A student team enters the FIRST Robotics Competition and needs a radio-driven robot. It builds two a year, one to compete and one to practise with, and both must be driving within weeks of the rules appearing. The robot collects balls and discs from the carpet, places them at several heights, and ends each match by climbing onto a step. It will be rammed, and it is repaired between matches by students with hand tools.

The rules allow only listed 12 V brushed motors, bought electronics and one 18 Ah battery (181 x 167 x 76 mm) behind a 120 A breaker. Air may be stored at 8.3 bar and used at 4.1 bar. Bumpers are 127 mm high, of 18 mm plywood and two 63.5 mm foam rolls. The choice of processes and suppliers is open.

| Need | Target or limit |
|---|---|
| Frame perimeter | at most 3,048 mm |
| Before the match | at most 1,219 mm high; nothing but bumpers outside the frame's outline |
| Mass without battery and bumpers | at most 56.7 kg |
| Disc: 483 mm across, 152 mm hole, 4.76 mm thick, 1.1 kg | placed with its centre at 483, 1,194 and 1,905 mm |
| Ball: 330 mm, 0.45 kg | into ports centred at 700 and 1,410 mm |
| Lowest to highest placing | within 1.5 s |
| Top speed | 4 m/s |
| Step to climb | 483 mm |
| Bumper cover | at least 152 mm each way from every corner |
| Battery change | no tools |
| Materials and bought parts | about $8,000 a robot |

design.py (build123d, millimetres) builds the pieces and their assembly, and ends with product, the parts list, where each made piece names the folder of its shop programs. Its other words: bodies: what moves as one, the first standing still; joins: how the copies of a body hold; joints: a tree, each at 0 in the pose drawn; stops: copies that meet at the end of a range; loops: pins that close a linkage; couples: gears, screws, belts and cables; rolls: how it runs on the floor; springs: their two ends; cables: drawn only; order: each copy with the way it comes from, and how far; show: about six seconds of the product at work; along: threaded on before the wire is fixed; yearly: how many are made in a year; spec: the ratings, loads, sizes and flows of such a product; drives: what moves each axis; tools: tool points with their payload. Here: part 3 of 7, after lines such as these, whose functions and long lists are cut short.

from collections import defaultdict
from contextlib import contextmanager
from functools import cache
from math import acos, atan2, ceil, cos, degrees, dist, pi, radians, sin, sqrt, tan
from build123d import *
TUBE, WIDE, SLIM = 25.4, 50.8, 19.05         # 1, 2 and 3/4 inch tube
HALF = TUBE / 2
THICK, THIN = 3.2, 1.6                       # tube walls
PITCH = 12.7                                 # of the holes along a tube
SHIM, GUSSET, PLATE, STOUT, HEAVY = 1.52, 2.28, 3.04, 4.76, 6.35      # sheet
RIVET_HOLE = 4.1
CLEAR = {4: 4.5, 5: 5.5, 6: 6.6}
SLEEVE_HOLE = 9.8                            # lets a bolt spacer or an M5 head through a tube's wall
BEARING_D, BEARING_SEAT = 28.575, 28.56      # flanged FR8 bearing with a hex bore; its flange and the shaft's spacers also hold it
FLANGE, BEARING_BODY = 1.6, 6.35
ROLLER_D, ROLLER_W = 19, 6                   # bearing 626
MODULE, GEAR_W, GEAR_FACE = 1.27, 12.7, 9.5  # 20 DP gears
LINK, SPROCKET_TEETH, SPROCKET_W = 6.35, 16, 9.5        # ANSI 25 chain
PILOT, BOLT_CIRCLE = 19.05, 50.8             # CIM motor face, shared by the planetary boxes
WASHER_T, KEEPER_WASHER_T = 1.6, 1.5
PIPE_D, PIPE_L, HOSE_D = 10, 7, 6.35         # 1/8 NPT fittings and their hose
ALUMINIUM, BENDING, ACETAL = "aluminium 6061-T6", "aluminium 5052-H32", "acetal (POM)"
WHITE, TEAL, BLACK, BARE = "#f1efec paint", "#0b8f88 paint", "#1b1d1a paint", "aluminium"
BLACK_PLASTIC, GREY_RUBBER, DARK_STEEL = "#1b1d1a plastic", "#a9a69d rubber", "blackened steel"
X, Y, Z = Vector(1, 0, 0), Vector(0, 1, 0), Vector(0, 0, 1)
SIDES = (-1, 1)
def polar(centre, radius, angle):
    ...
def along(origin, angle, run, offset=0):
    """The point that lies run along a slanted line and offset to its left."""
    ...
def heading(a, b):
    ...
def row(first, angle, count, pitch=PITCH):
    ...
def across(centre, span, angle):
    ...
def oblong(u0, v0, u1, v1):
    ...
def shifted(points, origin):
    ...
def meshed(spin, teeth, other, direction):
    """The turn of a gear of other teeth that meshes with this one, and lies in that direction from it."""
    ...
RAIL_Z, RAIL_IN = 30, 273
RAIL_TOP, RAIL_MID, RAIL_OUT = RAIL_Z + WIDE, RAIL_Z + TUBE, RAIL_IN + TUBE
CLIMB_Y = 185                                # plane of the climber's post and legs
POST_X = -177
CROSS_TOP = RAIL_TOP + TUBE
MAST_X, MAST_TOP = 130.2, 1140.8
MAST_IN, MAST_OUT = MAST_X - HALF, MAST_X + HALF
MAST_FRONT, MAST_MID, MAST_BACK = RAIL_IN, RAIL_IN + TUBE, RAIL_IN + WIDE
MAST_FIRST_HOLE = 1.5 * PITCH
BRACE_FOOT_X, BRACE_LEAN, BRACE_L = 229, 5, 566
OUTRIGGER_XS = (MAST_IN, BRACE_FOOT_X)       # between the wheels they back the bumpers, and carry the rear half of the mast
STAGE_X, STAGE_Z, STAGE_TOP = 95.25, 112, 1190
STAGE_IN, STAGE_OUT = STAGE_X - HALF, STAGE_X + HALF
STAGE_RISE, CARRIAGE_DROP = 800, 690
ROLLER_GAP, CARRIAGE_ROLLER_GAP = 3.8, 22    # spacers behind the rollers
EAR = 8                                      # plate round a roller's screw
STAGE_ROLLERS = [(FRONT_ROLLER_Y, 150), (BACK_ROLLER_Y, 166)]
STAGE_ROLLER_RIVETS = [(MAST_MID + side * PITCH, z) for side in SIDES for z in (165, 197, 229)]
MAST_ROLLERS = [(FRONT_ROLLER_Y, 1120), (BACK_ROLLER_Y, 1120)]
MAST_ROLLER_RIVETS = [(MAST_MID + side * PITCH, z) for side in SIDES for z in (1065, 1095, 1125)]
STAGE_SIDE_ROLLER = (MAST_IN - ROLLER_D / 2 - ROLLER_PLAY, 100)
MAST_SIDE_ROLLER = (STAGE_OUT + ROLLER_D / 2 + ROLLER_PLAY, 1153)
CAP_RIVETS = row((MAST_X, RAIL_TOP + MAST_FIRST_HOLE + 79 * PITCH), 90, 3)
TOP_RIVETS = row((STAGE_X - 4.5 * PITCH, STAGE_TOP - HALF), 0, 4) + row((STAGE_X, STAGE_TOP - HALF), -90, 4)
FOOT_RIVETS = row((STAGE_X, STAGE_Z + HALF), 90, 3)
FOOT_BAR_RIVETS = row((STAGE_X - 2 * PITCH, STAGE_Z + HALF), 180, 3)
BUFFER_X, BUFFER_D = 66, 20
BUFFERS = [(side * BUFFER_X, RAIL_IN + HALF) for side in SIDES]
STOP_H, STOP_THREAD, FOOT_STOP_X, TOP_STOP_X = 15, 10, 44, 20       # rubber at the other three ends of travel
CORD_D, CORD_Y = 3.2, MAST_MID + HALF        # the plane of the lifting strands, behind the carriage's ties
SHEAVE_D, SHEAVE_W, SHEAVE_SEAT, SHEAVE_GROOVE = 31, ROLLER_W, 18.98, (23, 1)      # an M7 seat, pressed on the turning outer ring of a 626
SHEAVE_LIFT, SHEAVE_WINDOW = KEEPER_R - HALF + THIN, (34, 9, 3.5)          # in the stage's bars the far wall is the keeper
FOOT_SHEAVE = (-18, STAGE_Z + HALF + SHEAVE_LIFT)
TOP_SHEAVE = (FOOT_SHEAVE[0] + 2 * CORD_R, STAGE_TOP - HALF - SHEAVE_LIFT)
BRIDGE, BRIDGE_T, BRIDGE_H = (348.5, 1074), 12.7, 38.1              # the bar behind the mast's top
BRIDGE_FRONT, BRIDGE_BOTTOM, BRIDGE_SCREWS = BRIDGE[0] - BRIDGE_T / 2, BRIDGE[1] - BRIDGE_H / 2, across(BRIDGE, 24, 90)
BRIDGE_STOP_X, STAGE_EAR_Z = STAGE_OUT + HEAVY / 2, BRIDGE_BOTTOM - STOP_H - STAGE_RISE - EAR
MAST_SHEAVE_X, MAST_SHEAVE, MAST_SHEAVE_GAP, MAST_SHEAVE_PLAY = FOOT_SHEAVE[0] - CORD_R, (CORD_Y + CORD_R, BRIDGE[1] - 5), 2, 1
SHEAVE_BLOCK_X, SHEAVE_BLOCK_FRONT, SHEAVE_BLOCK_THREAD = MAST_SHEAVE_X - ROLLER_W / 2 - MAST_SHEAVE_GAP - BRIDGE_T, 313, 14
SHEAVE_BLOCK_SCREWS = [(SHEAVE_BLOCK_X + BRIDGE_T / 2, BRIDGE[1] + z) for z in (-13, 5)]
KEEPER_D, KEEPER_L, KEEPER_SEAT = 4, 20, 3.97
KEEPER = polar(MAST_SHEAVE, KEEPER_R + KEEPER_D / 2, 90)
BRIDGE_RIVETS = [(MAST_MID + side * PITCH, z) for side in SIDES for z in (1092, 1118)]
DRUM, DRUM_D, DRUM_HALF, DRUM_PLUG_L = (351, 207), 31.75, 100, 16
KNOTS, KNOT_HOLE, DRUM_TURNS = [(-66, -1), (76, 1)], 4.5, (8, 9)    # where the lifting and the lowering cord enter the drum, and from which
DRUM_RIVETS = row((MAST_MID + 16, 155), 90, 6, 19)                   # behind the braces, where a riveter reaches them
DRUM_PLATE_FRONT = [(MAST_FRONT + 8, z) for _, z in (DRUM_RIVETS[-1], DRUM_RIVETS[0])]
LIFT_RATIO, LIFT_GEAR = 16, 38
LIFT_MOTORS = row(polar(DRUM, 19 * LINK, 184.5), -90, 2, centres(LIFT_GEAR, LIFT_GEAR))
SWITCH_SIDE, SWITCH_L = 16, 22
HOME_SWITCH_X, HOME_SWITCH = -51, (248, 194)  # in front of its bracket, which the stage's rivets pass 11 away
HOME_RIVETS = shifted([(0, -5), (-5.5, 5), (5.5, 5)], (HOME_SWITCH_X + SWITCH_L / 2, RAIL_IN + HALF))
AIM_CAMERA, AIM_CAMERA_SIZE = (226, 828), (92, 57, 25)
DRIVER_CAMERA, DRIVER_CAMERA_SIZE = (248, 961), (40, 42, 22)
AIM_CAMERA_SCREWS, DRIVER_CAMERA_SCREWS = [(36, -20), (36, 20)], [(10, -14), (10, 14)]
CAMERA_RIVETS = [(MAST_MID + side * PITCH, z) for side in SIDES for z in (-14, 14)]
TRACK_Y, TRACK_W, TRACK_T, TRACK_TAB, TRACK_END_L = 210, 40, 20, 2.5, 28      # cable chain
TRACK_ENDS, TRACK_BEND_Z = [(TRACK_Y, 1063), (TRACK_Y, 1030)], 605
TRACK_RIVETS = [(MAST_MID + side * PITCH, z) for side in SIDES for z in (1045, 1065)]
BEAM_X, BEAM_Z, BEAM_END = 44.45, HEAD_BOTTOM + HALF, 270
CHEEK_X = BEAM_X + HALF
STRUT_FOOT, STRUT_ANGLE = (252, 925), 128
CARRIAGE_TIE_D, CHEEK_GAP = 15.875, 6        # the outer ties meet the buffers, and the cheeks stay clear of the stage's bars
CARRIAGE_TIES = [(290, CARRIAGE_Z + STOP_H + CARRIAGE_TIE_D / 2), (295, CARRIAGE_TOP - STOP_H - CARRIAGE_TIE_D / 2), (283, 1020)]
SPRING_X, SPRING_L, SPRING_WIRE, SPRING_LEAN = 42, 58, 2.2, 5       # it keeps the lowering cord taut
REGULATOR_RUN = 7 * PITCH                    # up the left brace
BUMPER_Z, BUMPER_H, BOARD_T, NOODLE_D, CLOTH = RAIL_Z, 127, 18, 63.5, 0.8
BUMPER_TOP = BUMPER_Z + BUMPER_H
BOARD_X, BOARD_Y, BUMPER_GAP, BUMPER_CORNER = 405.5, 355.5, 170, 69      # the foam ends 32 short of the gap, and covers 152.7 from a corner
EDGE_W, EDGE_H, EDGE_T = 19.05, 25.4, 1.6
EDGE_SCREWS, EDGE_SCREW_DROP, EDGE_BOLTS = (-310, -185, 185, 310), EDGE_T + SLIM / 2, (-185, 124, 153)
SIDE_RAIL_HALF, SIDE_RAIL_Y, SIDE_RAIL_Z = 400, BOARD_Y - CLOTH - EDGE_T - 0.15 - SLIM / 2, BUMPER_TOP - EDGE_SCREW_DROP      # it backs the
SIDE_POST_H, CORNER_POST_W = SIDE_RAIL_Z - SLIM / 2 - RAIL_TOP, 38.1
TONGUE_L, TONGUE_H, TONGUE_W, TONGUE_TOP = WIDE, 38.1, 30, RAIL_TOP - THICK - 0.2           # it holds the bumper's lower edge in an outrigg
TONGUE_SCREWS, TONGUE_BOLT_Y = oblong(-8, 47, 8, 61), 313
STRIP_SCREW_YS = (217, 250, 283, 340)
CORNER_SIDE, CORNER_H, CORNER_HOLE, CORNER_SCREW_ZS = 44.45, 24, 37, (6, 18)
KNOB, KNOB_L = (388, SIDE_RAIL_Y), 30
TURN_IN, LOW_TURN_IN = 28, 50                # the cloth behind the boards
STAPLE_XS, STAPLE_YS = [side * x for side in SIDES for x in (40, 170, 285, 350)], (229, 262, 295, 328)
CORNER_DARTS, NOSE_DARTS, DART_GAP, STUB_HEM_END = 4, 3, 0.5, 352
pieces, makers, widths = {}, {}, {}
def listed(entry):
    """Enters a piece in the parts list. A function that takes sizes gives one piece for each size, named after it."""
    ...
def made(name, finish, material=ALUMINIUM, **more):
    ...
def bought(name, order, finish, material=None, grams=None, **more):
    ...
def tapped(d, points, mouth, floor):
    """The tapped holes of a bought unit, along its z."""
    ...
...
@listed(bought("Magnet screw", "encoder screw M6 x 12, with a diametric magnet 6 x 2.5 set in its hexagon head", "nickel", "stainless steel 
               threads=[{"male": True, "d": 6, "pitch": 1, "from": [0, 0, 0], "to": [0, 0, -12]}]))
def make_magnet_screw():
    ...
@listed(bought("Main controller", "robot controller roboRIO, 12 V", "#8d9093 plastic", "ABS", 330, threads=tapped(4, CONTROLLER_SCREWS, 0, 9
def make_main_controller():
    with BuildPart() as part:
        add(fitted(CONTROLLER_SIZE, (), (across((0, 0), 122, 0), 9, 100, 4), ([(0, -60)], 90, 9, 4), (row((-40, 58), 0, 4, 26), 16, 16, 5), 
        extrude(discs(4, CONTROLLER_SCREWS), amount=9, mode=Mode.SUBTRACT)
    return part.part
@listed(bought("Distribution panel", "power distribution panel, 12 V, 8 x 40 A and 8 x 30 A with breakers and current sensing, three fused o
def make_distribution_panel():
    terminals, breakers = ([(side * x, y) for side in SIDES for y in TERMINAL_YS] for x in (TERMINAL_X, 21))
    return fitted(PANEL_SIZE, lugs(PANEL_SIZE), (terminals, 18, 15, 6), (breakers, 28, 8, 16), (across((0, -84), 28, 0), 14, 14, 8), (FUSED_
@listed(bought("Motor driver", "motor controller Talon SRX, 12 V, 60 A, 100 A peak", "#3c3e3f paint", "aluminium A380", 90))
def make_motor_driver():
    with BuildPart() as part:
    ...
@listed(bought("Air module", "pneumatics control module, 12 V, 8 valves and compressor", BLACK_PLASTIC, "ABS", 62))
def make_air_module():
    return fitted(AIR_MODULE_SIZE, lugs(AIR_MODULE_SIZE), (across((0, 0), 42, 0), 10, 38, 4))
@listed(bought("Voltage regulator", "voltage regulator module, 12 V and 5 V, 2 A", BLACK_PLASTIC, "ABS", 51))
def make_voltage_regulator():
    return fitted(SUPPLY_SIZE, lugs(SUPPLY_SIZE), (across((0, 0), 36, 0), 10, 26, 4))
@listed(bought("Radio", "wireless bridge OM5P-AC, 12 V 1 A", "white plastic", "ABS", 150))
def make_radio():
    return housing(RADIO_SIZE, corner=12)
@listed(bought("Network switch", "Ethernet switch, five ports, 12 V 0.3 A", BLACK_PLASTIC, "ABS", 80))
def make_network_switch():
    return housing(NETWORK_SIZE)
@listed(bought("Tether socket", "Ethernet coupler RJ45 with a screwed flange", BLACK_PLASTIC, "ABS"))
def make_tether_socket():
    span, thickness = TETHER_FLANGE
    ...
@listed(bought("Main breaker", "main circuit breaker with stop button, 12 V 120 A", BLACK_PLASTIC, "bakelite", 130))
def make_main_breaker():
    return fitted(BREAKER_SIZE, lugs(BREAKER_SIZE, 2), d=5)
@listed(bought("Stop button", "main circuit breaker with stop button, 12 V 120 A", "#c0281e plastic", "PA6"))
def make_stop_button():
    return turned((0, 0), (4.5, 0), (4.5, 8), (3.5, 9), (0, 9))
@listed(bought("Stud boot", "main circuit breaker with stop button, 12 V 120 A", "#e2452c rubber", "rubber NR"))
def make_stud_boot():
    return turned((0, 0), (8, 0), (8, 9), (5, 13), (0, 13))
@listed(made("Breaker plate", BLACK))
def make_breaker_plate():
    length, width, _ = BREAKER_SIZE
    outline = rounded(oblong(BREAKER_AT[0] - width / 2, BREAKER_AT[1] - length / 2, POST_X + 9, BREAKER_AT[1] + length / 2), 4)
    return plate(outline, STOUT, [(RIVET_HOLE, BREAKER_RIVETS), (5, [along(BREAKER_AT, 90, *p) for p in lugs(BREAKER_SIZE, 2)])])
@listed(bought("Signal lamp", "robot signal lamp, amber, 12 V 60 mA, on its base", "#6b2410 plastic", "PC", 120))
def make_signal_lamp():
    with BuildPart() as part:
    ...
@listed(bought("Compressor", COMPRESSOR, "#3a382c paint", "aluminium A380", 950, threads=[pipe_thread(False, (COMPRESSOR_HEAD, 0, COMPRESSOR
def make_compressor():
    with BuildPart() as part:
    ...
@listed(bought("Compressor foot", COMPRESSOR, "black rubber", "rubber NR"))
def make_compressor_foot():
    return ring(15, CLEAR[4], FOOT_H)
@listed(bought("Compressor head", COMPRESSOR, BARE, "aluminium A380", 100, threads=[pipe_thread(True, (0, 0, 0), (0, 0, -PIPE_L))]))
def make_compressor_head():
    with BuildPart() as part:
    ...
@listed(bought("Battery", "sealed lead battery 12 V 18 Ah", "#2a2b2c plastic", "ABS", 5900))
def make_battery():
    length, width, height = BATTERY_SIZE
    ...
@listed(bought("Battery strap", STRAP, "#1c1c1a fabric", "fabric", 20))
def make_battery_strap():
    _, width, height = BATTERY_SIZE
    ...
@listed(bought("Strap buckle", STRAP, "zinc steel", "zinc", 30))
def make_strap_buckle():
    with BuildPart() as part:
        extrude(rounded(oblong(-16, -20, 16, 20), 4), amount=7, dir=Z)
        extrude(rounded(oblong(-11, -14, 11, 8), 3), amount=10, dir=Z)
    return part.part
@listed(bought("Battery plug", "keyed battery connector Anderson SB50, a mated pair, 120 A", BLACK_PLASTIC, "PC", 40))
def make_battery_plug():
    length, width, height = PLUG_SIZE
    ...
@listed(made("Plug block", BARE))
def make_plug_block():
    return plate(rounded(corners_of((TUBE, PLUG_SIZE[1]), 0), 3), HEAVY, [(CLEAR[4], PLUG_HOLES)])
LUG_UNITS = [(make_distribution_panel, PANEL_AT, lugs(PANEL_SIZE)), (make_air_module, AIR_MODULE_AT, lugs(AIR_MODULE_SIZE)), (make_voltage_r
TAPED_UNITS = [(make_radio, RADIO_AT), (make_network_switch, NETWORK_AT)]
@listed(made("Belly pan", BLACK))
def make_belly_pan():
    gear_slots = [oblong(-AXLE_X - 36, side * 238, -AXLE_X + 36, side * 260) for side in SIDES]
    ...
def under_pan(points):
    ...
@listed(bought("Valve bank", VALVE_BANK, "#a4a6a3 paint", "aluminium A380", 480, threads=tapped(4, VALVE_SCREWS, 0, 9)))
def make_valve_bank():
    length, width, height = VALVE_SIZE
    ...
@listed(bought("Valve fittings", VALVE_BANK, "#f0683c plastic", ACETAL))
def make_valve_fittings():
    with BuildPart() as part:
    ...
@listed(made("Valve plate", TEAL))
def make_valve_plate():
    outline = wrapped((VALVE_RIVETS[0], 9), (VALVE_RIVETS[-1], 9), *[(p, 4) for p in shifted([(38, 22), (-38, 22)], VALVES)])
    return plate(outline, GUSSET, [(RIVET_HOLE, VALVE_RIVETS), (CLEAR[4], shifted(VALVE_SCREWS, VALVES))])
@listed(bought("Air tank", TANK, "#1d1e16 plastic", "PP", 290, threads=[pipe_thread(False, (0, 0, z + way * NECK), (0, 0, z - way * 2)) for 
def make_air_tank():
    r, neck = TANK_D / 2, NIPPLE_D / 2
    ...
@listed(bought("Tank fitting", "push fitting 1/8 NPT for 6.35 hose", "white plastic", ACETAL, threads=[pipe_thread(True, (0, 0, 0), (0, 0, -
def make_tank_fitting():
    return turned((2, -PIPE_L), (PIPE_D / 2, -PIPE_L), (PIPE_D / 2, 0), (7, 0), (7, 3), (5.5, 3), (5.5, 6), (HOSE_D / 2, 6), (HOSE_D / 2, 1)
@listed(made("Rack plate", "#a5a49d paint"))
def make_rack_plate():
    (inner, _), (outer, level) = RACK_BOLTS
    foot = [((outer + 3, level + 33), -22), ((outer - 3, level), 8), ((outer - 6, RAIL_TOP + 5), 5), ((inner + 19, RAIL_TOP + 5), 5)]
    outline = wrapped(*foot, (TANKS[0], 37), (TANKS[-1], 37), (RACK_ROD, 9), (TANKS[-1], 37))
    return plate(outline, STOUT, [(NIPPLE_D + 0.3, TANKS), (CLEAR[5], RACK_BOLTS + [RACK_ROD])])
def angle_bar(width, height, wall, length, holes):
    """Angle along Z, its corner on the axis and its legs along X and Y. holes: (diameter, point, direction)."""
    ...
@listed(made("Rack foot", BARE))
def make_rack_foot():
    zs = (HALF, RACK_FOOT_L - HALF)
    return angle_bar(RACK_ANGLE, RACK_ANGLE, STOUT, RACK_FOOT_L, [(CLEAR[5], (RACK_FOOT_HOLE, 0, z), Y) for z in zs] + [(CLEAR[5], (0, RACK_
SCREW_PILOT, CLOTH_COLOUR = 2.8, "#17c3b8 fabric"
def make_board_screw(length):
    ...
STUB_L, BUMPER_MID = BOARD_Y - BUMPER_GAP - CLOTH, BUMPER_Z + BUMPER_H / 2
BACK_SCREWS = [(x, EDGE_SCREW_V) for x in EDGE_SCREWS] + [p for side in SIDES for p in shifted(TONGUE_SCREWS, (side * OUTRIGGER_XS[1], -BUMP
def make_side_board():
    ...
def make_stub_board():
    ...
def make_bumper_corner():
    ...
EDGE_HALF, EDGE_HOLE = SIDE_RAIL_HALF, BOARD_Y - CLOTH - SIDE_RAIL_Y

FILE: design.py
@listed(made("Bumper rail", BARE))
def make_bumper_rail():
    holes = [(CLEAR[4], (0, EDGE_SCREW_DROP, EDGE_HALF + x), X) for x in EDGE_SCREWS] + [(CLEAR[6], (EDGE_HOLE, 0, EDGE_HALF + side * KNOB[0]), Y) for side in SIDES]
    return angle_bar(EDGE_W, EDGE_H, EDGE_T, 2 * EDGE_HALF, holes + [(CLEAR[4], (EDGE_HOLE, 0, EDGE_HALF - x), Y) for x in EDGE_BOLTS])


@listed(made("Bumper tongue", BARE))
def make_bumper_tongue():
    holes = [(CLEAR[4], (0, TONGUE_TOP - z, TONGUE_W / 2 + x), X) for x, z in TONGUE_SCREWS]
    return angle_bar(TONGUE_L, TONGUE_H, HEAVY, TONGUE_W, holes + [(6, (BOARD_Y - CLOTH - TONGUE_BOLT_Y, 0, TONGUE_W / 2), Y)])


@listed(made("Stub strip", BARE))
def make_stub_strip():
    return plate(rounded(oblong(NOSE_HUB[1], BUMPER_TOP + CLOTH - EDGE_H, STUB_HEM_END, BUMPER_TOP + CLOTH), 1), SHIM, [(CLEAR[4], [(y, SIDE_RAIL_Z) for y in STRIP_SCREW_YS])])


@listed(made("Corner plate", BARE))
def make_corner_plate():
    return plate(wrapped(((5, 5), 5), ((70, 5), 5), ((5, 70), 5)), GUSSET, [(CLEAR[6], [(EDGE_HALF - KNOB[0], EDGE_HOLE)])])


@listed(bought("Bumper knob", f"knob screw M6 x {KNOB_L}, 22 across", BLACK_PLASTIC, "PA6", threads=[{"male": True, "d": 6, "pitch": 1, "from": [0, 0, 0], "to": [0, 0, -KNOB_L]}]))
def make_bumper_knob():
    return turned((0, -KNOB_L), (3, -KNOB_L), (3, 0), (6.5, 0), (6.5, 11), (11, 13), (11, 18), (8, 21), (0, 21))


@listed(bought("Foam roll", "polyethylene foam pool noodle, 63.5 across, bent round the corners", "#4d8fd0 plastic", "foam", 115))
def make_foam_roll():
    x, y, end = BOARD_X + BOARD_T + NOODLE_D / 2, BOARD_Y + BOARD_T + NOODLE_D / 2, BUMPER_GAP + NOODLE_D / 2
    with BuildPart() as part:
        with BuildLine() as path:
            FilletPolyline((-x, end), (-x, y), (x, y), (x, end), radius=BUMPER_CORNER - NOODLE_D / 2)
        with BuildSketch(Plane((-x, end, 0), z_dir=Y)):
            Circle(NOODLE_D / 2 - 0.01)
        sweep(path=path.line)
    return part.part


# An end cover from above, at the far bumper's back end. Its band runs in facets round the corner and the nose; a petal rolls over from each facet to the boards.
FOAM_R, NOSE_R = NOODLE_D / 2, NOODLE_D / 2 + 4
CORNER_HUB = tuple(back + BOARD_T + NOODLE_D - BUMPER_CORNER for back in (BOARD_X, BOARD_Y))
NOSE_HUB = (BOARD_X + BOARD_T + NOODLE_D - NOSE_R, BUMPER_GAP + CLOTH + NOSE_R)
HEM_X = BOARD_X + CLOTH                      # where the cloth begins to turn in behind the stub board
INNER_SEAMS = [(CORNER_HUB, (HEM_X, STUB_HEM_END)), (NOSE_HUB, (HEM_X, NOSE_HUB[1]))]


def darts(more=0):
    """Each dart, from its hub to the corner of the band where it ends, more outside the foam."""
    bends = ((CORNER_HUB, BUMPER_CORNER, 90, CORNER_DARTS), (NOSE_HUB, NOSE_R, 0, NOSE_DARTS))
    return [(hub, polar(hub, (radius + more) / cos(radians(45 / count)), start - 90 * (k + 0.5) / count)) for hub, radius, start, count in bends for k in range(count)]


def bumper_end(more):
    """The faceted shape over boards and foam, rounded like the foam at top and bottom."""
    corners = [corner for _, corner in darts(more)]
    with BuildPart() as part:
        extrude(rounded([(BOARD_X - 100, corners[0][1]), *corners, (BOARD_X - 100, corners[-1][1])], 0), amount=BUMPER_H / 2 + more, both=True)
        fillet(part.faces().filter_by(Plane.XY).edges(), FOAM_R + more)
        split(bisect_by=Plane.YZ.offset(BOARD_X))
    return part.part


def hem(width, holes=()):
    """Cloth turned in round a board's edge: x is outward from the board's back, y from its edge. holes: along the edge."""
    path = [(2 * CLOTH, CLOTH / 2), (-CLOTH / 2, CLOTH / 2), (-CLOTH / 2, -TURN_IN)]
    return bent(path, width, CLOTH, CLOTH, [(CLEAR[4], (0, -EDGE_SCREW_DROP, z), X) for z in holes])


@listed(made("Bumper end cover", CLOTH_COLOUR, "fabric"))
def make_bumper_end_cover():
    """One flat cloth, darted at corner and nose, and turned in behind the stub board at top, bottom and nose."""
    first, last = NOSE_HUB[1] + DART_GAP / 2, STUB_HEM_END - DART_GAP
    with BuildPart() as part:
        add(bumper_end(CLOTH))
        add(bumper_end(0), mode=Mode.SUBTRACT)
        extrude(rounded(oblong(BOARD_X, 0, HEM_X, STUB_HEM_END), 0), amount=BUMPER_H, both=True, mode=Mode.SUBTRACT)
        with BuildSketch() as seams:
            add([wrapped((a, DART_GAP / 2), (b, DART_GAP / 2)) for a, b in darts(2 * CLOTH) + INNER_SEAMS])
        for side in SIDES:
            extrude(Pos(0, 0, side * (BUMPER_H / 2 - FOAM_R)) * seams.sketch, amount=BUMPER_H, dir=side * Z, mode=Mode.SUBTRACT)
            start = last if side > 0 else first
            add(Plane((BOARD_X, start, side * BUMPER_H / 2), X, -side * Y) * hem(last - first, [abs(y - start) for y in STRIP_SCREW_YS]))
        add(Plane((BOARD_X, BUMPER_GAP + CLOTH, BUMPER_H / 2 - FOAM_R), X, -Z) * hem(BUMPER_H - 2 * FOAM_R))
    return part.part


COVER_HOLES = [(v, BOARD_X + u) for u, v in BACK_SCREWS]


@listed(made("Bumper cover", CLOTH_COLOUR, "fabric"))
def make_bumper_cover():
    """One flat cloth, wrapped round foam and board and turned in behind the board; x is outward from the board's back, y is up."""
    with BuildPart() as part:
        with BuildSketch():
            for more, mode in ((CLOTH, Mode.ADD), (0, Mode.SUBTRACT)):
                add(wrapped(*[((x, side * (BUMPER_H / 2 - r)), r + more) for x, r, side in
                              ((CLOTH, CLOTH, -1), (BOARD_T + FOAM_R, FOAM_R, -1), (BOARD_T + FOAM_R, FOAM_R, 1), (CLOTH, CLOTH, 1))]), mode=mode)
            with Locations((0, (LOW_TURN_IN - TURN_IN) / 2)):
                Rectangle(4 * CLOTH, BUMPER_H - TURN_IN - LOW_TURN_IN, mode=Mode.SUBTRACT)
        extrude(amount=2 * BOARD_X, dir=Z)
        with Locations(*[Plane((0, y, z), z_dir=X) for y, z in COVER_HOLES]):
            Cylinder(CLEAR[4] / 2, 4 * CLOTH, mode=Mode.SUBTRACT)
    return part.part


@listed(bought("Staple", "tacker staple T50, 10 mm legs", "zinc steel", "mild steel S235"))
def make_staple():
    crown, leg, wire = 10.6, 10, (0.5, 1.25)
    with BuildPart() as part:
        with BuildSketch(Plane.XZ):
            with Locations((0, wire[0])):
                Rectangle(crown, leg, align=(Align.CENTER, Align.MAX))
            Rectangle(crown - 2 * wire[0], leg, align=(Align.CENTER, Align.MAX), mode=Mode.SUBTRACT)
        extrude(amount=wire[1] / 2, both=True)
    return part.part


def staples(heads):
    step([copy(make_staple.name(), "frame", head.location) for head in heads], heads[0].z_dir, 20)


def board_screws(heads, length=16):
    step([copy(make_board_screw.name(length), "frame", head) for head in heads], Plane(heads[0]).z_dir, length + 19)


def fit_bumper(sy):
    """Each bumper slides on from its side. Two knobs hold its top edge on the side rail, and two screws its tongues in the outriggers."""
    middle, x, y, back = BUMPER_MID, BOARD_X + BOARD_T + THICK, BOARD_Y + BOARD_T + THICK, BOARD_Y - CLOTH
    low, facing, knobs = middle - CORNER_H / 2, Rot(0, 0, 90 - 90 * sy), [(sx * KNOB[0], sy * KNOB[1]) for sx in SIDES]
    for knob in knobs:
        put(make_standoff.name(12.7, round(SIDE_POST_H, 2), BARE), "frame", Pos(*knob, RAIL_TOP), sy * Y, 20)
    screws("frame", [line_z(knob)(RAIL_Z, -1) for knob in knobs], 6, 60, make_cap_screw)
    with bench("near bumper" if sy < 0 else "far bumper", sy * Y, 200):
        boards = [put(make_side_board.name(), "frame", sideways(sy * BOARD_Y, sy, BOARD_T, (0, middle)))]
        for sx in SIDES:
            put(make_bumper_corner.name(), "frame", Pos(sx * x, sy * y, low) * Rot(0, 0, heading((sx, sy), (0, 0)) - 45), Z)
            boards.append(put(make_stub_board.name(), "frame", Plane((sx * BOARD_X + BOARD_T * (sx - sy) / 2, sy * (BOARD_Y - STUB_L / 2), middle), sy * Y, sy * X).location, Z))
            board_screws([line_y((sx * (x - CORNER_HOLE), low + z))(sy * y, sy) for z in CORNER_SCREW_ZS])
            board_screws([line_x((sy * (y - CORNER_HOLE), low + z))(sx * x, sx) for z in CORNER_SCREW_ZS])
        for s in SIDES:
            put(make_foam_roll.name(), "frame", Pos(0, 0, middle + s * NOODLE_D / 2) * facing, s * Z, 70)
        ends = [put(make_bumper_end_cover.name(), "frame", Pos(0, 0, middle) * facing * Rot(0, 90 - 90 * s, 0), "wound") for s in SIDES]
        cover = put(make_bumper_cover.name(), "frame", Plane((-sy * BOARD_X, sy * BOARD_Y, middle), sy * Y, sy * X).location, "wound")
        joins.extend([cover, end, "sew"] for end in ends)
        staples([Plane((u, sy * back, BUMPER_Z + TURN_IN / 2), X, -sy * Y) for u in STAPLE_XS])
        for sx in SIDES:
            hem_face = sx * (BOARD_X - CLOTH)
            staples([Plane((hem_face, sy * v, BUMPER_Z + 2 * TURN_IN / 3), Y, -sx * X) for v in STAPLE_YS])
            staples([Plane((hem_face, sy * (BUMPER_GAP + TURN_IN / 2), middle + s * NOODLE_D / 3), Z, -sx * X) for s in SIDES])
            put(make_stub_strip.name(), "frame", Plane((hem_face - SHIM * (sx + sy) / 2, 0, 0), sy * Y, sy * X).location, -sx * X)      # it clamps the end cover's upper turn-in
            board_screws([line_x((sy * v, SIDE_RAIL_Z))(hem_face - sx * SHIM, -sx) for v in STRIP_SCREW_YS])
            tongue = sx * OUTRIGGER_XS[1]
            put(make_bumper_tongue.name(), "frame", Plane((tongue - sy * TONGUE_W / 2, sy * back, TONGUE_TOP), -sy * Y, sy * X).location, -sy * Y)
            board_screws([line_y(p)(sy * (back - HEAVY), -sy) for p in shifted(TONGUE_SCREWS, (tongue, 0))], 25)
        put(make_bumper_rail.name(), "frame", Plane((-sy * EDGE_HALF, sy * back, BUMPER_TOP), -sy * Y, sy * X).location, -sy * Y)      # it clamps the upper turn-in
        board_screws([line_y((u, BUMPER_TOP - EDGE_SCREW_DROP))(sy * (back - EDGE_T), -sy) for u in EDGE_SCREWS])
    put(make_corner_plate.name(), "frame", Plane((EDGE_HALF, sy * back, BUMPER_TOP + GUSSET * (sy < 0)), -X, sy * Z).location, [Z * 2, sy * Y * 80])
    heads = [Pos(*knob, BUMPER_TOP + GUSSET * (knob[0] > 0)) for knob in knobs]
    fasteners.extend((head, KNOB_L, CLEAR[6]) for head in heads)
    step([copy(make_bumper_knob.name(), "frame", head) for head in heads], Z, KNOB_L + 5)
    screws("frame", [line_z((sx * OUTRIGGER_XS[1], sy * TONGUE_BOLT_Y))(RAIL_TOP, 1) for sx in SIDES], 6, 10, make_cap_screw)
    if sy < 0:
        bolts("frame", [line_z((u, -SIDE_RAIL_Y))(BUMPER_TOP, 1) for u in EDGE_BOLTS], 4, EDGE_T + SLIM)


# ---------------------------------------------------------------- elevator
def mirrored(points, side):
    return [(side * u, v) for u, v in points]


def handed(y, out, thickness, side):
    """Place of a plate drawn in (x, z) for the +x side, turned over for the other; it lies on the out side of the plane y."""
    return Plane((0, y + thickness * (out + side) / 2, 0), side * X, -side * Y).location


@listed(made("Mast upright", WHITE))
def make_mast_upright():
    length = MAST_TOP - RAIL_TOP
    return tube(make_mast_upright, length, WIDE, TUBE, pattern=perforated(["+y", "-y"], MAST_FIRST_HOLE + 4 * PITCH, length - 6))


@listed(made("Mast brace", WHITE))
def make_mast_brace():
    return tube(make_mast_brace, BRACE_L, TUBE, WIDE, pattern=perforated(["+y", "-y"], 2 * PITCH, BRACE_L - 6, (-1.5 * PITCH, 1.5 * PITCH)), mitres=(BRACE_LEAN, 0))


def on_brace(run, offset=0):
    """A point of the +x brace; offset is toward the mast."""
    return along((BRACE_FOOT_X, RAIL_TOP), 90 + BRACE_LEAN, run, offset)


TIE_Z, TIE_H, TIE_FLANGE, TIE_RADIUS = 605, 40, 24, 2.5
TIE_RIVETS = [on_brace(k * PITCH, -1.5 * PITCH) for k in (42, 44)] + [on_brace(43 * PITCH, 0)]
TIE_FLANGE_RIVETS = [(MAST_MID + 16, TIE_Z + z) for z in (9, 31)]
TIE_PATH = [(210, RAIL_OUT + GUSSET / 2), (MAST_OUT + GUSSET / 2, RAIL_OUT + GUSSET / 2), (MAST_OUT + GUSSET / 2, RAIL_OUT + TIE_FLANGE)]


def brace_tie(side):
    holes = [(RIVET_HOLE, (side * x, TIE_PATH[0][1], z - TIE_Z), Y) for x, z in TIE_RIVETS] + [(RIVET_HOLE, (side * TIE_PATH[1][0], y, z - TIE_Z), X) for y, z in TIE_FLANGE_RIVETS]
    return bent(mirrored(TIE_PATH, side), TIE_H, GUSSET, TIE_RADIUS, holes)


@listed(made("Left brace tie", TEAL, BENDING))
def make_left_brace_tie():
    return brace_tie(-1)


@listed(made("Right brace tie", TEAL, BENDING))
def make_right_brace_tie():
    return brace_tie(1)

@listed(made("Mast roller plate", BARE))
def make_mast_roller_plate():
    front, back = MAST_ROLLERS
    outline = wrapped(*[(MAST_ROLLER_RIVETS[k], 7) for k in (0, 3)], (back, EAR), *[(MAST_ROLLER_RIVETS[k], 7) for k in (5, 2)], (front, EAR))
    return plate(outline, HEAVY, [(6.1, MAST_ROLLERS), (RIVET_HOLE, MAST_ROLLER_RIVETS)])


@listed(made("Mast cap plate", TEAL))
def make_mast_cap_plate():
    outline = wrapped((CAP_RIVETS[0], 8), ((MAST_X + 4, MAST_SIDE_ROLLER[1] + 1), 8), (MAST_SIDE_ROLLER, EAR), ((MAST_X - 16, 1134), -8))
    return plate(outline, GUSSET, [(RIVET_HOLE, CAP_RIVETS), (6.1, [MAST_SIDE_ROLLER])])


@listed(made("Stage upright", TEAL))
def make_stage_upright():
    return tube(make_stage_upright, STAGE_TOP - STAGE_Z, WIDE, TUBE)


def stage_bar(maker, sheave, side, pattern=()):
    """A cross bar of the stage, with a window for its sheave in the wall on that side."""
    length, width, radius = SHEAVE_WINDOW
    with BuildPart() as part:
        add(tube(maker, 2 * STAGE_IN, WIDE, TUBE, pattern=pattern))
        with BuildSketch(Plane.XY.offset(side * HALF)):
            with Locations((STAGE_IN + sheave[0], CORD_Y - MAST_MID)):
                RectangleRounded(length, width, radius)
        extrude(amount=-side * THIN, mode=Mode.SUBTRACT)
    return part.part


@listed(made("Stage top bar", TEAL))
def make_stage_top_bar():
    return stage_bar(make_stage_top_bar, TOP_SHEAVE, -1, perforated(["+y", "-y"], PITCH / 2, 2 * STAGE_IN - 6))


@listed(made("Stage foot bar", TEAL))
def make_stage_foot_bar():
    return stage_bar(make_stage_foot_bar, FOOT_SHEAVE, 1)


@listed(made("Stage top gusset", TEAL))
def make_stage_top_gusset():
    outline = wrapped((TOP_RIVETS[-1], 7.5), (polar(TOP_RIVETS[4], 4, 45), 7.5), (polar(TOP_RIVETS[0], 3, 90), 7.5), (polar(TOP_RIVETS[0], 3, -90), 7.5))
    return plate(outline, GUSSET, [(RIVET_HOLE, TOP_RIVETS)])


@listed(made("Stage foot gusset", TEAL))
def make_stage_foot_gusset():
    outline = wrapped((STAGE_SIDE_ROLLER, EAR), (FOOT_RIVETS[-1], 8), (FOOT_BAR_RIVETS[-1], 8))
    return plate(outline, GUSSET, [(RIVET_HOLE, FOOT_RIVETS + FOOT_BAR_RIVETS), (6.1, [STAGE_SIDE_ROLLER])])


@listed(made("Stage roller plate", BARE))
def make_stage_roller_plate():
    front, back = STAGE_ROLLERS
    outline = wrapped((front, EAR), (back, EAR), (DRUM, -14), ((BRIDGE[0] + 6, STAGE_EAR_Z), EAR), ((MAST_FRONT + 10, STAGE_EAR_Z), EAR))      # its ear meets the buffer under the bridge
    return plate(outline, HEAVY, [(6, STAGE_ROLLERS), (RIVET_HOLE, STAGE_ROLLER_RIVETS)])


@listed(bought("Stage buffer", f"rubber buffer {BUFFER_D} x 31 with an M5 thread", "black rubber", "rubber NR", threads=tapped(5, [(0, 0)], 0, 12)))
def make_stage_buffer():
    high = STAGE_Z - RAIL_TOP
    return turned((2.5, 0), (BUFFER_D / 2, 0), (BUFFER_D / 2 - 2, high), (0, high), (0, 12), (2.5, 12))


@listed(bought("Stop buffer", f"rubber buffer {BUFFER_D} x {STOP_H} with an M5 thread", "black rubber", "rubber NR", threads=tapped(5, [(0, 0)], 0, STOP_THREAD)))
def make_stop_buffer():
    return turned((2.5, 0), (BUFFER_D / 2, 0), (BUFFER_D / 2, STOP_H), (0, STOP_H), (0, STOP_THREAD), (2.5, STOP_THREAD))


@listed(made("Cord sheave", BARE))
def make_cord_sheave():
    return spool(SHEAVE_D, *SHEAVE_GROOVE, SHEAVE_W, SHEAVE_SEAT)


@listed(bought("Cord spring", f"extension spring, {SPRING_WIRE} wire, 20 across, closed eyes, 2.6 N/mm, 50 free between them and {SPRING_L} fitted", "zinc steel", "spring steel", 30))
def make_cord_spring():
    r = CARRIAGE_TIE_D / 2 + 0.05
    with BuildPart() as part:        # it hangs from its upper eye
        for radius, mode in ((r + SPRING_WIRE, Mode.ADD), (r, Mode.SUBTRACT)):
            extrude(wrapped(((0, 0), radius), ((0, -SPRING_L), radius)), amount=SPRING_WIRE / 2, both=True, mode=mode)
        with Locations(Plane.XZ.offset(r + 2)):
            add(ring(2 * (r + SPRING_WIRE + 0.1), 2 * r - 0.2, SPRING_L - 2 * r - 4))
    return part.part


@listed(made("Sheave block", BARE))
def make_sheave_block():
    with BuildPart() as part:
        extrude(Plane.YZ * rounded(oblong(SHEAVE_BLOCK_FRONT, BRIDGE_BOTTOM, BRIDGE_FRONT, BRIDGE_BOTTOM + BRIDGE_H), 0), amount=BRIDGE_T, dir=X)
        for diameter, centre in ((6, MAST_SHEAVE), (KEEPER_SEAT, KEEPER)):
            extrude(Plane.YZ * discs(diameter, [centre]), amount=BRIDGE_T, dir=X, mode=Mode.SUBTRACT)
        with Locations(*[Plane((BRIDGE_T / 2, BRIDGE_FRONT, z), z_dir=-Y) for _, z in SHEAVE_BLOCK_SCREWS]):
            add(tapped_hole(5, 0, 1, SHEAVE_BLOCK_THREAD), mode=Mode.SUBTRACT)
    return part.part


@listed(bought("Keeper pin", f"ISO2338 {KEEPER_D}x{KEEPER_L}", "steel"))
def make_keeper_pin():
    return turned((0, 0), (KEEPER_D / 2, 0), (KEEPER_D / 2, KEEPER_L), (0, KEEPER_L))


@listed(made("Bridge rod", TEAL))
def make_bridge_rod():
    with BuildPart() as part:        # flat bar, on edge
        Box(2 * MAST_OUT, BRIDGE_T, BRIDGE_H)
        with Locations(*across((0, 0), 2 * BRIDGE_STOP_X, 0)):
            Hole(CLEAR[5] / 2)
        extrude(Plane.XZ * discs(CLEAR[5], shifted(SHEAVE_BLOCK_SCREWS, (0, -BRIDGE[1]))), amount=BRIDGE_T, both=True, mode=Mode.SUBTRACT)
        with Locations(*[Plane((s * MAST_OUT, 0, z - BRIDGE[1]), z_dir=-s * X) for s in SIDES for _, z in BRIDGE_SCREWS]):
            add(tapped_hole(6, 0, 1, END_THREAD), mode=Mode.SUBTRACT)
    return part.part


@listed(made("Bridge plate", TEAL))
def make_bridge_plate():
    front_low, front_high, back_low, back_high = BRIDGE_RIVETS
    upper, lower = BRIDGE_SCREWS
    outline = wrapped((front_low, 8), (polar(back_low, 16, -90), -8), (lower, 8), (upper, 8), (back_high, 8), (front_high, 8))
    return plate(outline, PLATE, [(RIVET_HOLE, BRIDGE_RIVETS), (CLEAR[6], BRIDGE_SCREWS)])


HOME_PATH = [(RAIL_OUT, GUSSET / 2), *[(HOME_SWITCH[0] + (SWITCH_SIDE + GUSSET) / 2, z) for z in (GUSSET / 2, HOME_SWITCH[1] + SWITCH_SIDE / 2 - RAIL_TOP)]]


@listed(made("Home switch bracket", BARE, BENDING))
def make_home_switch_bracket():
    return bent(HOME_PATH, SWITCH_L, GUSSET, TIE_RADIUS, [(RIVET_HOLE, (y, GUSSET / 2, x - HOME_SWITCH_X), Y) for x, y in HOME_RIVETS])


DRUM_BORE = DRUM_D - 2 * THIN
DRUM_SCREW_X = DRUM_HALF - DRUM_PLUG_L / 2


@listed(made("Drum tube", BARE))
def make_drum_tube():
    with BuildPart() as part:
        add(ring(DRUM_D, DRUM_BORE, 2 * DRUM_HALF))
        with Locations(*[(0, DRUM_D / 2, DRUM_HALF + side * DRUM_SCREW_X) for side in SIDES]):
            Cylinder(CLEAR[4] / 2, 8, rotation=(90, 0, 0), mode=Mode.SUBTRACT)
        with Locations(*[(side * DRUM_D / 2, 0, DRUM_HALF + x) for x, side in KNOTS]):
            Cylinder(KNOT_HOLE / 2, 8, rotation=(0, 90, 0), mode=Mode.SUBTRACT)
    return part.part


@listed(made("Drum plug", BARE))
def make_drum_plug():
    r = DRUM_BORE / 2 - 0.1
    with BuildPart() as part:
        add(turned((0, 0), (r, 0), (r, DRUM_PLUG_L - 0.5), (r - 0.5, DRUM_PLUG_L), (0, DRUM_PLUG_L), hex_bore=True))
        with Locations((0, r, DRUM_PLUG_L / 2)):
            Cylinder(2, 2 * r - 6, rotation=(90, 0, 0), mode=Mode.SUBTRACT)
    return part.part


@listed(made("Drum plate", TEAL))
def make_drum_plate():
    outline = wrapped((DRUM_RIVETS[0], 8), (DRUM, 20), (DRUM_RIVETS[-1], 8), *[(p, 8) for p in DRUM_PLATE_FRONT])
    return plate(outline, HEAVY, [(BEARING_SEAT, [DRUM]), (RIVET_HOLE, DRUM_RIVETS)])


@listed(made("Winch plate", TEAL))
def make_winch_plate():
    upper, lower = LIFT_MOTORS
    corners = [(p, 5) for p in shifted([(-21, 21)], upper) + shifted([(-21, -21)], lower)]
    outline = wrapped(*corners, (DRUM_RIVETS[0], 8), (DRUM, 20), (DRUM_RIVETS[-1], 8), (DRUM_PLATE_FRONT[0], 8))
    return plate(outline, HEAVY, [(BEARING_SEAT, [DRUM]), (RIVET_HOLE, DRUM_RIVETS), (PILOT + 0.3, LIFT_MOTORS), (CLEAR[5], [p for at in LIFT_MOTORS for p in shifted(BOX_HOLES, at)])])


def camera(size, screws_at, lenses):
    with BuildPart() as part:
        extrude(rounded(oblong(-size[0] / 2, -size[1] / 2, size[0] / 2, size[1] / 2), 3), amount=size[2], dir=Z)
        for diameter, points, high in lenses:
            extrude(discs(diameter, points, size[2]), amount=high)
        extrude(discs(4, screws_at), amount=9, mode=Mode.SUBTRACT)
    return part.part


@listed(bought("Aiming camera", "vision camera Limelight, 12 V 1 A", "#34362b plastic", "ABS", 100, threads=tapped(4, AIM_CAMERA_SCREWS, 0, 9)))
def make_aiming_camera():
    return camera(AIM_CAMERA_SIZE, AIM_CAMERA_SCREWS, [(7, [(0, -8)], 1), (6, [(side * u, v) for side in SIDES for u, v in ((18, 1), (18, -17), (28, -8))], 1.5), (7, oblong(-40, -23, 40, 23), 3)])


@listed(bought("Driver camera", "wide-angle USB camera, 5 V 0.2 A", "#24261f plastic", "ABS", 30, threads=tapped(4, DRIVER_CAMERA_SCREWS, 0, 9)))
def make_driver_camera():
    return camera(DRIVER_CAMERA_SIZE, DRIVER_CAMERA_SCREWS, [(16, [(0, 0)], 9)])


def camera_plate(centre, size, screws_at):
    outline = rounded(oblong(centre[0] - size[0] / 2, -size[1] / 2, MAST_BACK - 3, size[1] / 2), 5)
    return plate(outline, PLATE, [(RIVET_HOLE, CAMERA_RIVETS), (CLEAR[4], shifted(screws_at, (centre[0], 0)))])


@listed(made("Aiming camera plate", BARE))
def make_aiming_camera_plate():
    return camera_plate(AIM_CAMERA, AIM_CAMERA_SIZE, AIM_CAMERA_SCREWS)


@listed(made("Driver camera plate", BARE))
def make_driver_camera_plate():
    return camera_plate(DRIVER_CAMERA, DRIVER_CAMERA_SIZE, DRIVER_CAMERA_SCREWS)


TRACK_HOLES = across((0, 0), 22, 0)
TRACK_STRUT_RIVETS = [along(STRUT_FOOT, STRUT_ANGLE, k * PITCH) for k in (5, 6)]


@listed(made("Cable chain plate", TEAL))
def make_cable_chain_plate():
    return plate(rounded(oblong(TRACK_Y - TRACK_W / 2, 1036, MAST_BACK - 3, 1074), 5), PLATE, [(RIVET_HOLE, TRACK_RIVETS), (CLEAR[4], shifted(TRACK_HOLES, TRACK_ENDS[0]))])


@listed(made("Cable chain tab", BLACK))
def make_cable_chain_tab():
    back, front = shifted(TRACK_HOLES, TRACK_ENDS[1])
    return plate(wrapped((TRACK_STRUT_RIVETS[0], 7), (back, 7), (front, 7), (TRACK_STRUT_RIVETS[1], 7)), HEAVY, [(RIVET_HOLE, TRACK_STRUT_RIVETS), (CLEAR[4], [back, front])])


@listed(bought("Cable chain end", "end bracket of an energy chain 40 x 20", "#22241c plastic", "PA6"))
def make_cable_chain_end():
    with BuildPart() as part:
        extrude(rounded(oblong(-TRACK_W / 2, -TRACK_END_L, TRACK_W / 2, 8), 2), amount=TRACK_T, dir=Z)
        with Locations((0, -TRACK_END_L / 2, TRACK_TAB)):
            Box(TRACK_W - 2 * TRACK_TAB, 2 * TRACK_END_L, TRACK_T, align=(Align.CENTER, Align.CENTER, Align.MIN), mode=Mode.SUBTRACT)
        with Locations(*TRACK_HOLES):
            Hole(CLEAR[4] / 2)
    return part.part


REGULATOR_SCREWS = row((0, 0), 0, 2, 3 * PITCH)
REGULATOR_PORTS = [Plane((14, 23, 28), z_dir=Y), Plane((14, 6, 45)), Plane((45, 6, 28), Y, X)]      # stored and working pressure, vent
FITTING_THREAD = [pipe_thread(True, (0, 0, 0), (0, 0, -PIPE_L))]


@listed(bought("Regulator", "air regulator 4.1 bar with pressure switch, 12 V 1 A", "#26261f plastic", "PA6-GF30", 200,
               threads=tapped(4, REGULATOR_SCREWS, 0, 9) + [pipe_thread(False, port.origin, port.origin - 9 * port.z_dir) for port in REGULATOR_PORTS]))
def make_regulator():
    with BuildPart() as part:
        extrude(rounded(oblong(-14, -10, 50, 14), 3), amount=12, dir=Z)
        with Locations((14, 6, 28)):
            Cylinder(16, 62, rotation=(0, 90, 0))
            Box(28, 34, 34)
        extrude(discs(4, REGULATOR_SCREWS), amount=9, mode=Mode.SUBTRACT)
        for port in REGULATOR_PORTS:
            extrude(port * discs(PIPE_D), amount=-9, mode=Mode.SUBTRACT)
    return part.part


@listed(bought("Gauge", "pressure gauge 28 across, 10 bar, 1/8 NPT", "#e9e9e6 paint", "stainless steel 304", 30, threads=FITTING_THREAD))
def make_gauge():
    return turned((0, -PIPE_L), (PIPE_D / 2, -PIPE_L), (PIPE_D / 2, 0), (6, 0), (6, 4), (14, 5), (14, 16), (12.5, 16), (12.5, 14), (0, 14))


@listed(bought("Vent valve", "vent plug valve 1/8 NPT", "brass", "brass C360", threads=FITTING_THREAD))
def make_vent_valve():
    with BuildPart() as part:
        extrude(discs(PIPE_D), amount=-PIPE_L)
        extrude(hexagon(13), amount=16)
        with Locations((-6, 0, 23)):
            Box(26, 16, 16)
    return part.part


def weld_mast():
    for s in SIDES:
        lean = Vector(-s * sin(radians(BRACE_LEAN)), 0, cos(radians(BRACE_LEAN)))
        upright = put(make_mast_upright.name(), "frame", running((s * MAST_X, MAST_MID, RAIL_TOP), Z, s * X), Z)
        weld(upright, "Far rail-1", "Outrigger-5" if s < 0 else "Outrigger-6")
        weld("Far rail-1", put(make_mast_brace.name(), "frame", running((s * BRACE_FOOT_X, RAIL_IN + HALF, RAIL_TOP), lean, Vector(-s * lean.Z, 0, s * lean.X)), Z))
    weld("Cross tube-1", put(make_post.name(), "frame", running((POST_X, -CLIMB_Y, CROSS_TOP), Z, X), Z))      # the bead is dressed flush under the gusset


def side_roller(body, centre):
    """A roller on a bolt between two plates that lie on the front and back of a mast tube."""
    line, gap = line_y(centre), (WIDE - ROLLER_W) / 2
    stack(body, line(MAST_FRONT, 1), gap, make_roller.name(), gap, spacer=make_bolt_spacer, way=Z if body == "frame" else -Z)
    bolts(body, [line(MAST_BACK + GUSSET, 1)], 6, WIDE + 2 * GUSSET, hole=6.1)

def face_roller(body, centre, x, out, gap):
    """A spacer and a roller on the plate face x; gives the place of the roller's outer face."""
    roller = (make_roller if centre[0] < MAST_MID else make_back_roller).name()
    stack(body, line_x(centre)(x, out), gap, roller, spacer=make_bolt_spacer, way=-Y if centre[0] < MAST_MID else Y)
    return line_x(centre)(x + out * (gap + widths[roller]), out)


def sheave(name, on, line, middle, way, **axis):
    """A cord sheave on its ball bearing, at middle on a line."""
    with bench(name, way):
        wheel = put(make_cord_sheave.name(), name, line(middle - SHEAVE_W / 2, 1))
        place = line(middle - ROLLER_W / 2, 1)
        rings = [copy(make_sheave_outer_ring.name(), name, place), copy(make_sheave_inner_ring.name(), on, place)]
        step(rings, Plane(place).z_dir, 10)
    joins.append([rings[0], wheel, "press"])
    hinge(name, on, line(middle, 1), **axis)


def fit_stage_bar(maker, z, side, name, centre, stop_x, tie):
    """A cross bar with its sheave inside, and two buffers on the side toward the carriage."""
    put(maker.name(), "stage", running((-STAGE_IN, MAST_MID, z), X, Z))
    line = line_y(centre)
    sheave(name, "stage", line, CORD_Y, side * Z)
    for out, wall in zip(SIDES, (MAST_FRONT + THIN, MAST_BACK - THIN)):
        stack("stage", line(CORD_Y + out * ROLLER_W / 2, out), abs(wall - CORD_Y) - ROLLER_W / 2 - 0.05, spacer=make_bolt_spacer, way=X, travel=120)
    bolts("stage", [line(MAST_BACK, 1)], 6, WIDE, make_cap_screw, 6.1)
    for s in SIDES:
        at = line_z((s * stop_x, tie[0]))
        put(make_stop_buffer.name(), "stage", at(z + side * HALF, side))
        fasteners.append((at(z - side * HALF, -side), THIN, SLEEVE_HOLE))
        screws("stage", [at(z + side * (HALF - THIN), -side)], 5, 10, travel=TUBE + 10)


def build_stage():
    fit_stage_bar(make_stage_foot_bar, STAGE_Z + HALF, 1, "foot sheave", FOOT_SHEAVE, FOOT_STOP_X, CARRIAGE_TIES[0])
    for s in SIDES:
        put(make_stage_upright.name(), "stage", running((s * STAGE_X, MAST_MID, STAGE_Z), Z, s * X), s * X)
        for face, out in ((MAST_FRONT, -1), (MAST_BACK, 1)):
            put(make_stage_foot_gusset.name(), "stage", handed(face, out, GUSSET, s), out * Y)
            rivets("stage", [line_y(p)(face + out * GUSSET, out) for p in mirrored(FOOT_RIVETS + FOOT_BAR_RIVETS, s)], GUSSET + THIN)
        side_roller("stage", mirrored([STAGE_SIDE_ROLLER], s)[0])
        put(make_stage_roller_plate.name(), "stage", crosswise(s * STAGE_OUT, s, HEAVY), s * X)
        rivets("stage", [line_x(p)(s * (STAGE_OUT + HEAVY), s) for p in STAGE_ROLLER_RIVETS], HEAVY + THIN)
        screws("stage", [face_roller("stage", STAGE_ROLLERS[0], s * (STAGE_OUT + HEAVY), s, ROLLER_GAP)], 6, 16)
    with bench("carriage", Z, 400):
        build_carriage()
    with bench("stage top bar", Z):
        fit_stage_bar(make_stage_top_bar, STAGE_TOP - HALF, -1, "top sheave", TOP_SHEAVE, TOP_STOP_X, CARRIAGE_TIES[1])
    for s in SIDES:
        for face, out in ((MAST_FRONT, -1), (MAST_BACK, 1)):
            put(make_stage_top_gusset.name(), "stage", handed(face, out, GUSSET, s), out * Y)
            rivets("stage", [line_y(p)(face + out * GUSSET, out) for p in mirrored(TOP_RIVETS, s)], GUSSET + THIN)


def build_bridge():
    put(make_bridge_rod.name(), "frame", Pos(0, *BRIDGE))
    with bench("sheave block", -Y):
        block = put(make_sheave_block.name(), "frame", Pos(SHEAVE_BLOCK_X, 0, 0))
        line, face = line_x(MAST_SHEAVE), SHEAVE_BLOCK_X + BRIDGE_T
        stack("frame", line(face, 1), MAST_SHEAVE_GAP, spacer=make_bolt_spacer)
        sheave("mast sheave", "frame", line, MAST_SHEAVE_X, X, axis=X)
        stack("frame", line(MAST_SHEAVE_X + ROLLER_W / 2, 1), MAST_SHEAVE_PLAY, make_sheave_washer.name(), spacer=make_bolt_spacer)      # wider than the bearing, so the sheave can't slip off it
        screws("frame", [line(MAST_SHEAVE_X + ROLLER_W / 2 + MAST_SHEAVE_PLAY + KEEPER_WASHER_T, 1)], 6, 20, make_cap_screw)
        joins.append([put(make_keeper_pin.name(), "frame", line_x(KEEPER)(MAST_SHEAVE_X + SHEAVE_W / 2, -1), X), block, "press"])
    screws("frame", [line_y(p)(BRIDGE_FRONT + BRIDGE_T, 1) for p in SHEAVE_BLOCK_SCREWS], 5, 25, make_cap_screw)
    for s in SIDES:
        at = line_z((s * BRIDGE_STOP_X, BRIDGE[0]))
        put(make_stop_buffer.name(), "frame", at(BRIDGE_BOTTOM, -1))
        screws("frame", [at(BRIDGE_BOTTOM + BRIDGE_H, 1)], 5, 45, make_cap_screw)


def fit_elevator():
    for s, tie in zip(SIDES, (make_left_brace_tie, make_right_brace_tie)):
        put(tie.name(), "frame", Pos(0, 0, TIE_Z), Y)
        rivets("frame", [line_y(p)(RAIL_OUT + GUSSET, 1) for p in mirrored(TIE_RIVETS, s)], GUSSET + THIN)
        rivets("frame", [line_x(p)(s * (MAST_OUT + GUSSET), s) for p in TIE_FLANGE_RIVETS], GUSSET + THIN)
        put(make_mast_roller_plate.name(), "frame", crosswise(s * MAST_IN, -s, HEAVY), -s * X)
        rivets("frame", [line_x(p)(s * (MAST_IN - HEAVY), -s) for p in MAST_ROLLER_RIVETS], HEAVY + THIN)
        put(make_stage_buffer.name(), "frame", Pos(s * BUFFER_X, RAIL_IN + HALF, RAIL_TOP))
    screws("frame", under_pan(BUFFERS), 5, 60)
    with bench("stage", [Z * 20, -Y * 70, Z * 150]):
        build_stage()
    for s in SIDES:
        screws("stage", [face_roller("stage", STAGE_ROLLERS[1], s * (STAGE_OUT + HEAVY), s, ROLLER_GAP)], 6, 16)
        for centre in MAST_ROLLERS:
            put(make_thin_nut.name(), "frame", face_roller("frame", centre, s * (MAST_IN - HEAVY), -s, ROLLER_GAP), Y if centre[0] > MAST_MID else -Y)
            screws("frame", [line_x(centre)(s * MAST_IN, s)], 6, 20)
        for face, out in ((MAST_FRONT, -1), (MAST_BACK, 1)):
            put(make_mast_cap_plate.name(), "frame", handed(face, out, GUSSET, s), out * Y)
            rivets("frame", [line_y(p)(face + out * GUSSET, out) for p in mirrored(CAP_RIVETS, s)], GUSSET + THIN)
        side_roller("frame", mirrored([MAST_SIDE_ROLLER], s)[0])
        put(make_bridge_plate.name(), "frame", crosswise(s * MAST_OUT, s, PLATE), s * X)
        rivets("frame", [line_x(p)(s * (MAST_OUT + PLATE), s) for p in BRIDGE_RIVETS], PLATE + THIN)
    with bench("bridge", Y):
        build_bridge()
    for s in SIDES:
        screws("frame", [line_x(p)(s * (MAST_OUT + PLATE), s) for p in BRIDGE_SCREWS], 6, 12)
    put(make_home_switch_bracket.name(), "frame", line_x((0, RAIL_TOP))(HOME_SWITCH_X, 1), [-Y * 45, Z * 150])
    rivets("frame", [line_z(p)(RAIL_TOP + GUSSET, 1) for p in HOME_RIVETS], GUSSET + THICK)      # with the stage raised
    slide("stage", "frame", (0, MAST_MID, STAGE_Z), Z, [0, STAGE_RISE])
    slide("carriage", "stage", (0, MAST_MID, BEAM_Z), Z, [-CARRIAGE_DROP, 0])
    stops.extend([{"joint": "stage", "at": 0, "between": ["Stage foot bar-1", "Stage buffer-1"]}, {"joint": "stage", "at": STAGE_RISE, "between": ["Stage roller plate-1", "Stop buffer-5"]},
                  {"joint": "carriage", "at": 0, "between": ["Standoff 16x114.3-2", "Stop buffer-3"]}, {"joint": "carriage", "at": -CARRIAGE_DROP, "between": ["Standoff 16x114.3-1", "Stop buffer-1"]}])


def fit_winch():
    line, outside = line_x(DRUM), MAST_OUT + HEAVY
    plates = {}
    for s, maker in zip(SIDES, (make_drum_plate, make_winch_plate)):
        plates[s] = put(maker.name(), "frame", crosswise(s * MAST_OUT, s, HEAVY), [s * X * 12, Z * 60, Y * 175])
        rivets("frame", [line_x(p)(s * (outside), s) for p in DRUM_RIVETS], HEAVY + THIN)
        bearing("frame", plates[s], "drum", line(s * outside, s))
    with bench("drum", Y):
        drum = put(make_drum_tube.name(), "drum", line(-DRUM_HALF, 1))
        for s in SIDES:
            put(make_drum_plug.name(), "drum", line_x(DRUM, 90 + 90 * s)(s * (DRUM_SCREW_X + DRUM_PLUG_L / 2), -s), s * X)
        screws("drum", [Pos(s * DRUM_SCREW_X, DRUM[0], DRUM[1] + DRUM_D / 2) for s in SIDES], 4, 8)
    for s in SIDES:
        stack("drum", line(s * DRUM_HALF, s), MAST_OUT - DRUM_HALF, way=Y)
    gap = 5
    end = outside + gap + GEAR_W + SPROCKET_W
    hex_shaft("drum", line(-outside - FLANGE, 1), end + outside + FLANGE, X)
    _, wheel = stack("drum", line(outside + FLANGE, 1), gap + GEAR_W - FLANGE, make_sprocket.name())
    end_screw("drum", line(end, 1))
    end_screw("drum", line(-outside - FLANGE, -1))
    outputs, parts = list(zip(("lift motor 1", "lift motor 2"), LIFT_MOTORS, (0, meshed(0, LIFT_GEAR, LIFT_GEAR, -90)))), []
    motors = [planetary(LIFT_RATIO, "frame", output, line_x(centre)(MAST_OUT, 1), HEAVY, end - MAST_OUT, spin, [-X * 45, Z * 150], [X * 48, Y * 10, Z * 400]) for output, centre, spin in outputs[::-1]]
    for (output, centre, spin), last in zip(outputs[::-1], (SPROCKET_W, make_sprocket.name())):
        turned_line = line_x(centre, spin)
        on_output(output, turned_line(MAST_OUT, 1), HEAVY + gap, way=[X * 32, Z * 400])
        parts.insert(0, stack(output, turned_line(outside + gap, 1), make_gear.name(LIFT_GEAR), last, way=[X * 24, Z * 400]))
        end_screw(output, turned_line(end, 1))
        hinge(output, "frame", turned_line(MAST_OUT, 1), axis=X)
    hinge("drum", "frame", line(outside, 1), axis=X)
    chained("frame", "lift motor 1", "drum", [parts[0][1], wheel], line_x, DRUM, LIFT_MOTORS[0], end - SPROCKET_W / 2)
    geared("lift motor 2", "lift motor 1", -1, [parts[1][0], parts[0][0]])
    # Continuous rigging: one cord lifts the carriage to the top of the stage, and then the stage; the other pulls both down.
    # So the two travels are one axis: the drum turns with their sum, and the stage stays down until the carriage is up.
    # The two motors are geared together, and each turns with both travels. Each is listed once, with its own pull on the drum's 17.5 mm radius at 40 A and at 100 A;
    # the cord has the sum of the two, 330 and 820 N, in either travel
    for travel, other, winch_motor in zip(("stage", "carriage"), ("carriage", "stage"), motors):
        couples.append({"follows": "drum", "drive": travel, "ratio": degrees(2 / (DRUM_D + CORD_D)), "drum": drum, "cable": True})
        drive(travel, winch_motor, 165, 410, 2140, **{"with": other})


def fit_home_switch():
    """It sees the carriage's magnet only when carriage and stage are both down; the winch's encoder counts from there."""
    joins.append([put(make_magnet_switch.name(), "frame", line_x(HOME_SWITCH)(HOME_SWITCH_X, 1), Z, 100), "Home switch bracket-1", "glue"])


def fit_mast_fittings():
    for s in SIDES:
        for maker, bracket, centre, points in ((make_aiming_camera, make_aiming_camera_plate, AIM_CAMERA, AIM_CAMERA_SCREWS), (make_driver_camera, make_driver_camera_plate, DRIVER_CAMERA, DRIVER_CAMERA_SCREWS)):
            put(bracket.name(), "frame", crosswise(s * MAST_OUT, s, PLATE, (0, centre[1])), s * X)
            rivets("frame", [line_x(p)(s * (MAST_OUT + PLATE), s) for p in shifted(CAMERA_RIVETS, (0, centre[1]))], PLATE + THIN)
            put(maker.name(), "frame", line_x(centre)(s * (MAST_OUT + PLATE), s))
            screws("frame", [line_x(p)(s * MAST_OUT, -s) for p in shifted(points, centre)], 4, 10)
    put(make_cable_chain_plate.name(), "frame", crosswise(-MAST_OUT, -1, PLATE), -X)
    rivets("frame", [line_x(p)(-MAST_OUT - PLATE, -1) for p in TRACK_RIVETS], PLATE + THIN)
    put(make_cable_chain_tab.name(), "carriage", crosswise(-CHEEK_X, -1, HEAVY), -X, 10)
    rivets("carriage", [line_x(p)(-CHEEK_X - HEAVY, -1) for p in TRACK_STRUT_RIVETS], HEAVY + THIN)
    for body, centre, face, out, thickness in (("frame", TRACK_ENDS[0], -MAST_OUT, 1, PLATE), ("carriage", TRACK_ENDS[1], -CHEEK_X - HEAVY, -1, HEAVY)):
        end = line_x(centre, 90 - 90 * out)(face, out)
        put(make_cable_chain_end.name(), body, end, travel=10)
        bolts(body, [end * Pos(*p, TRACK_TAB) for p in TRACK_HOLES], 4, TRACK_TAB + thickness)
    foot = mirrored([on_brace(REGULATOR_RUN, -1.5 * PITCH)], -1)[0]
    base = line_y(foot, 90 - BRACE_LEAN)(RAIL_IN, -1)
    with bench("regulator", -Y, 10):
        put(make_regulator.name(), "frame", base)
        for maker, port in zip((make_gauge, make_gauge, make_vent_valve), REGULATOR_PORTS):
            put(maker.name(), "frame", base * port.location)
    behind = [base * Pos(*p) * Rot(180, 0, 0) for p in REGULATOR_SCREWS]
    fasteners.extend((place * Pos(0, 0, TUBE), THIN, 8) for place in behind)        # lets the heads through the brace's back wall
    screws("frame", [place * Pos(0, 0, THIN) for place in behind], 4, 10, make_cap_screw, travel=TUBE + 10)
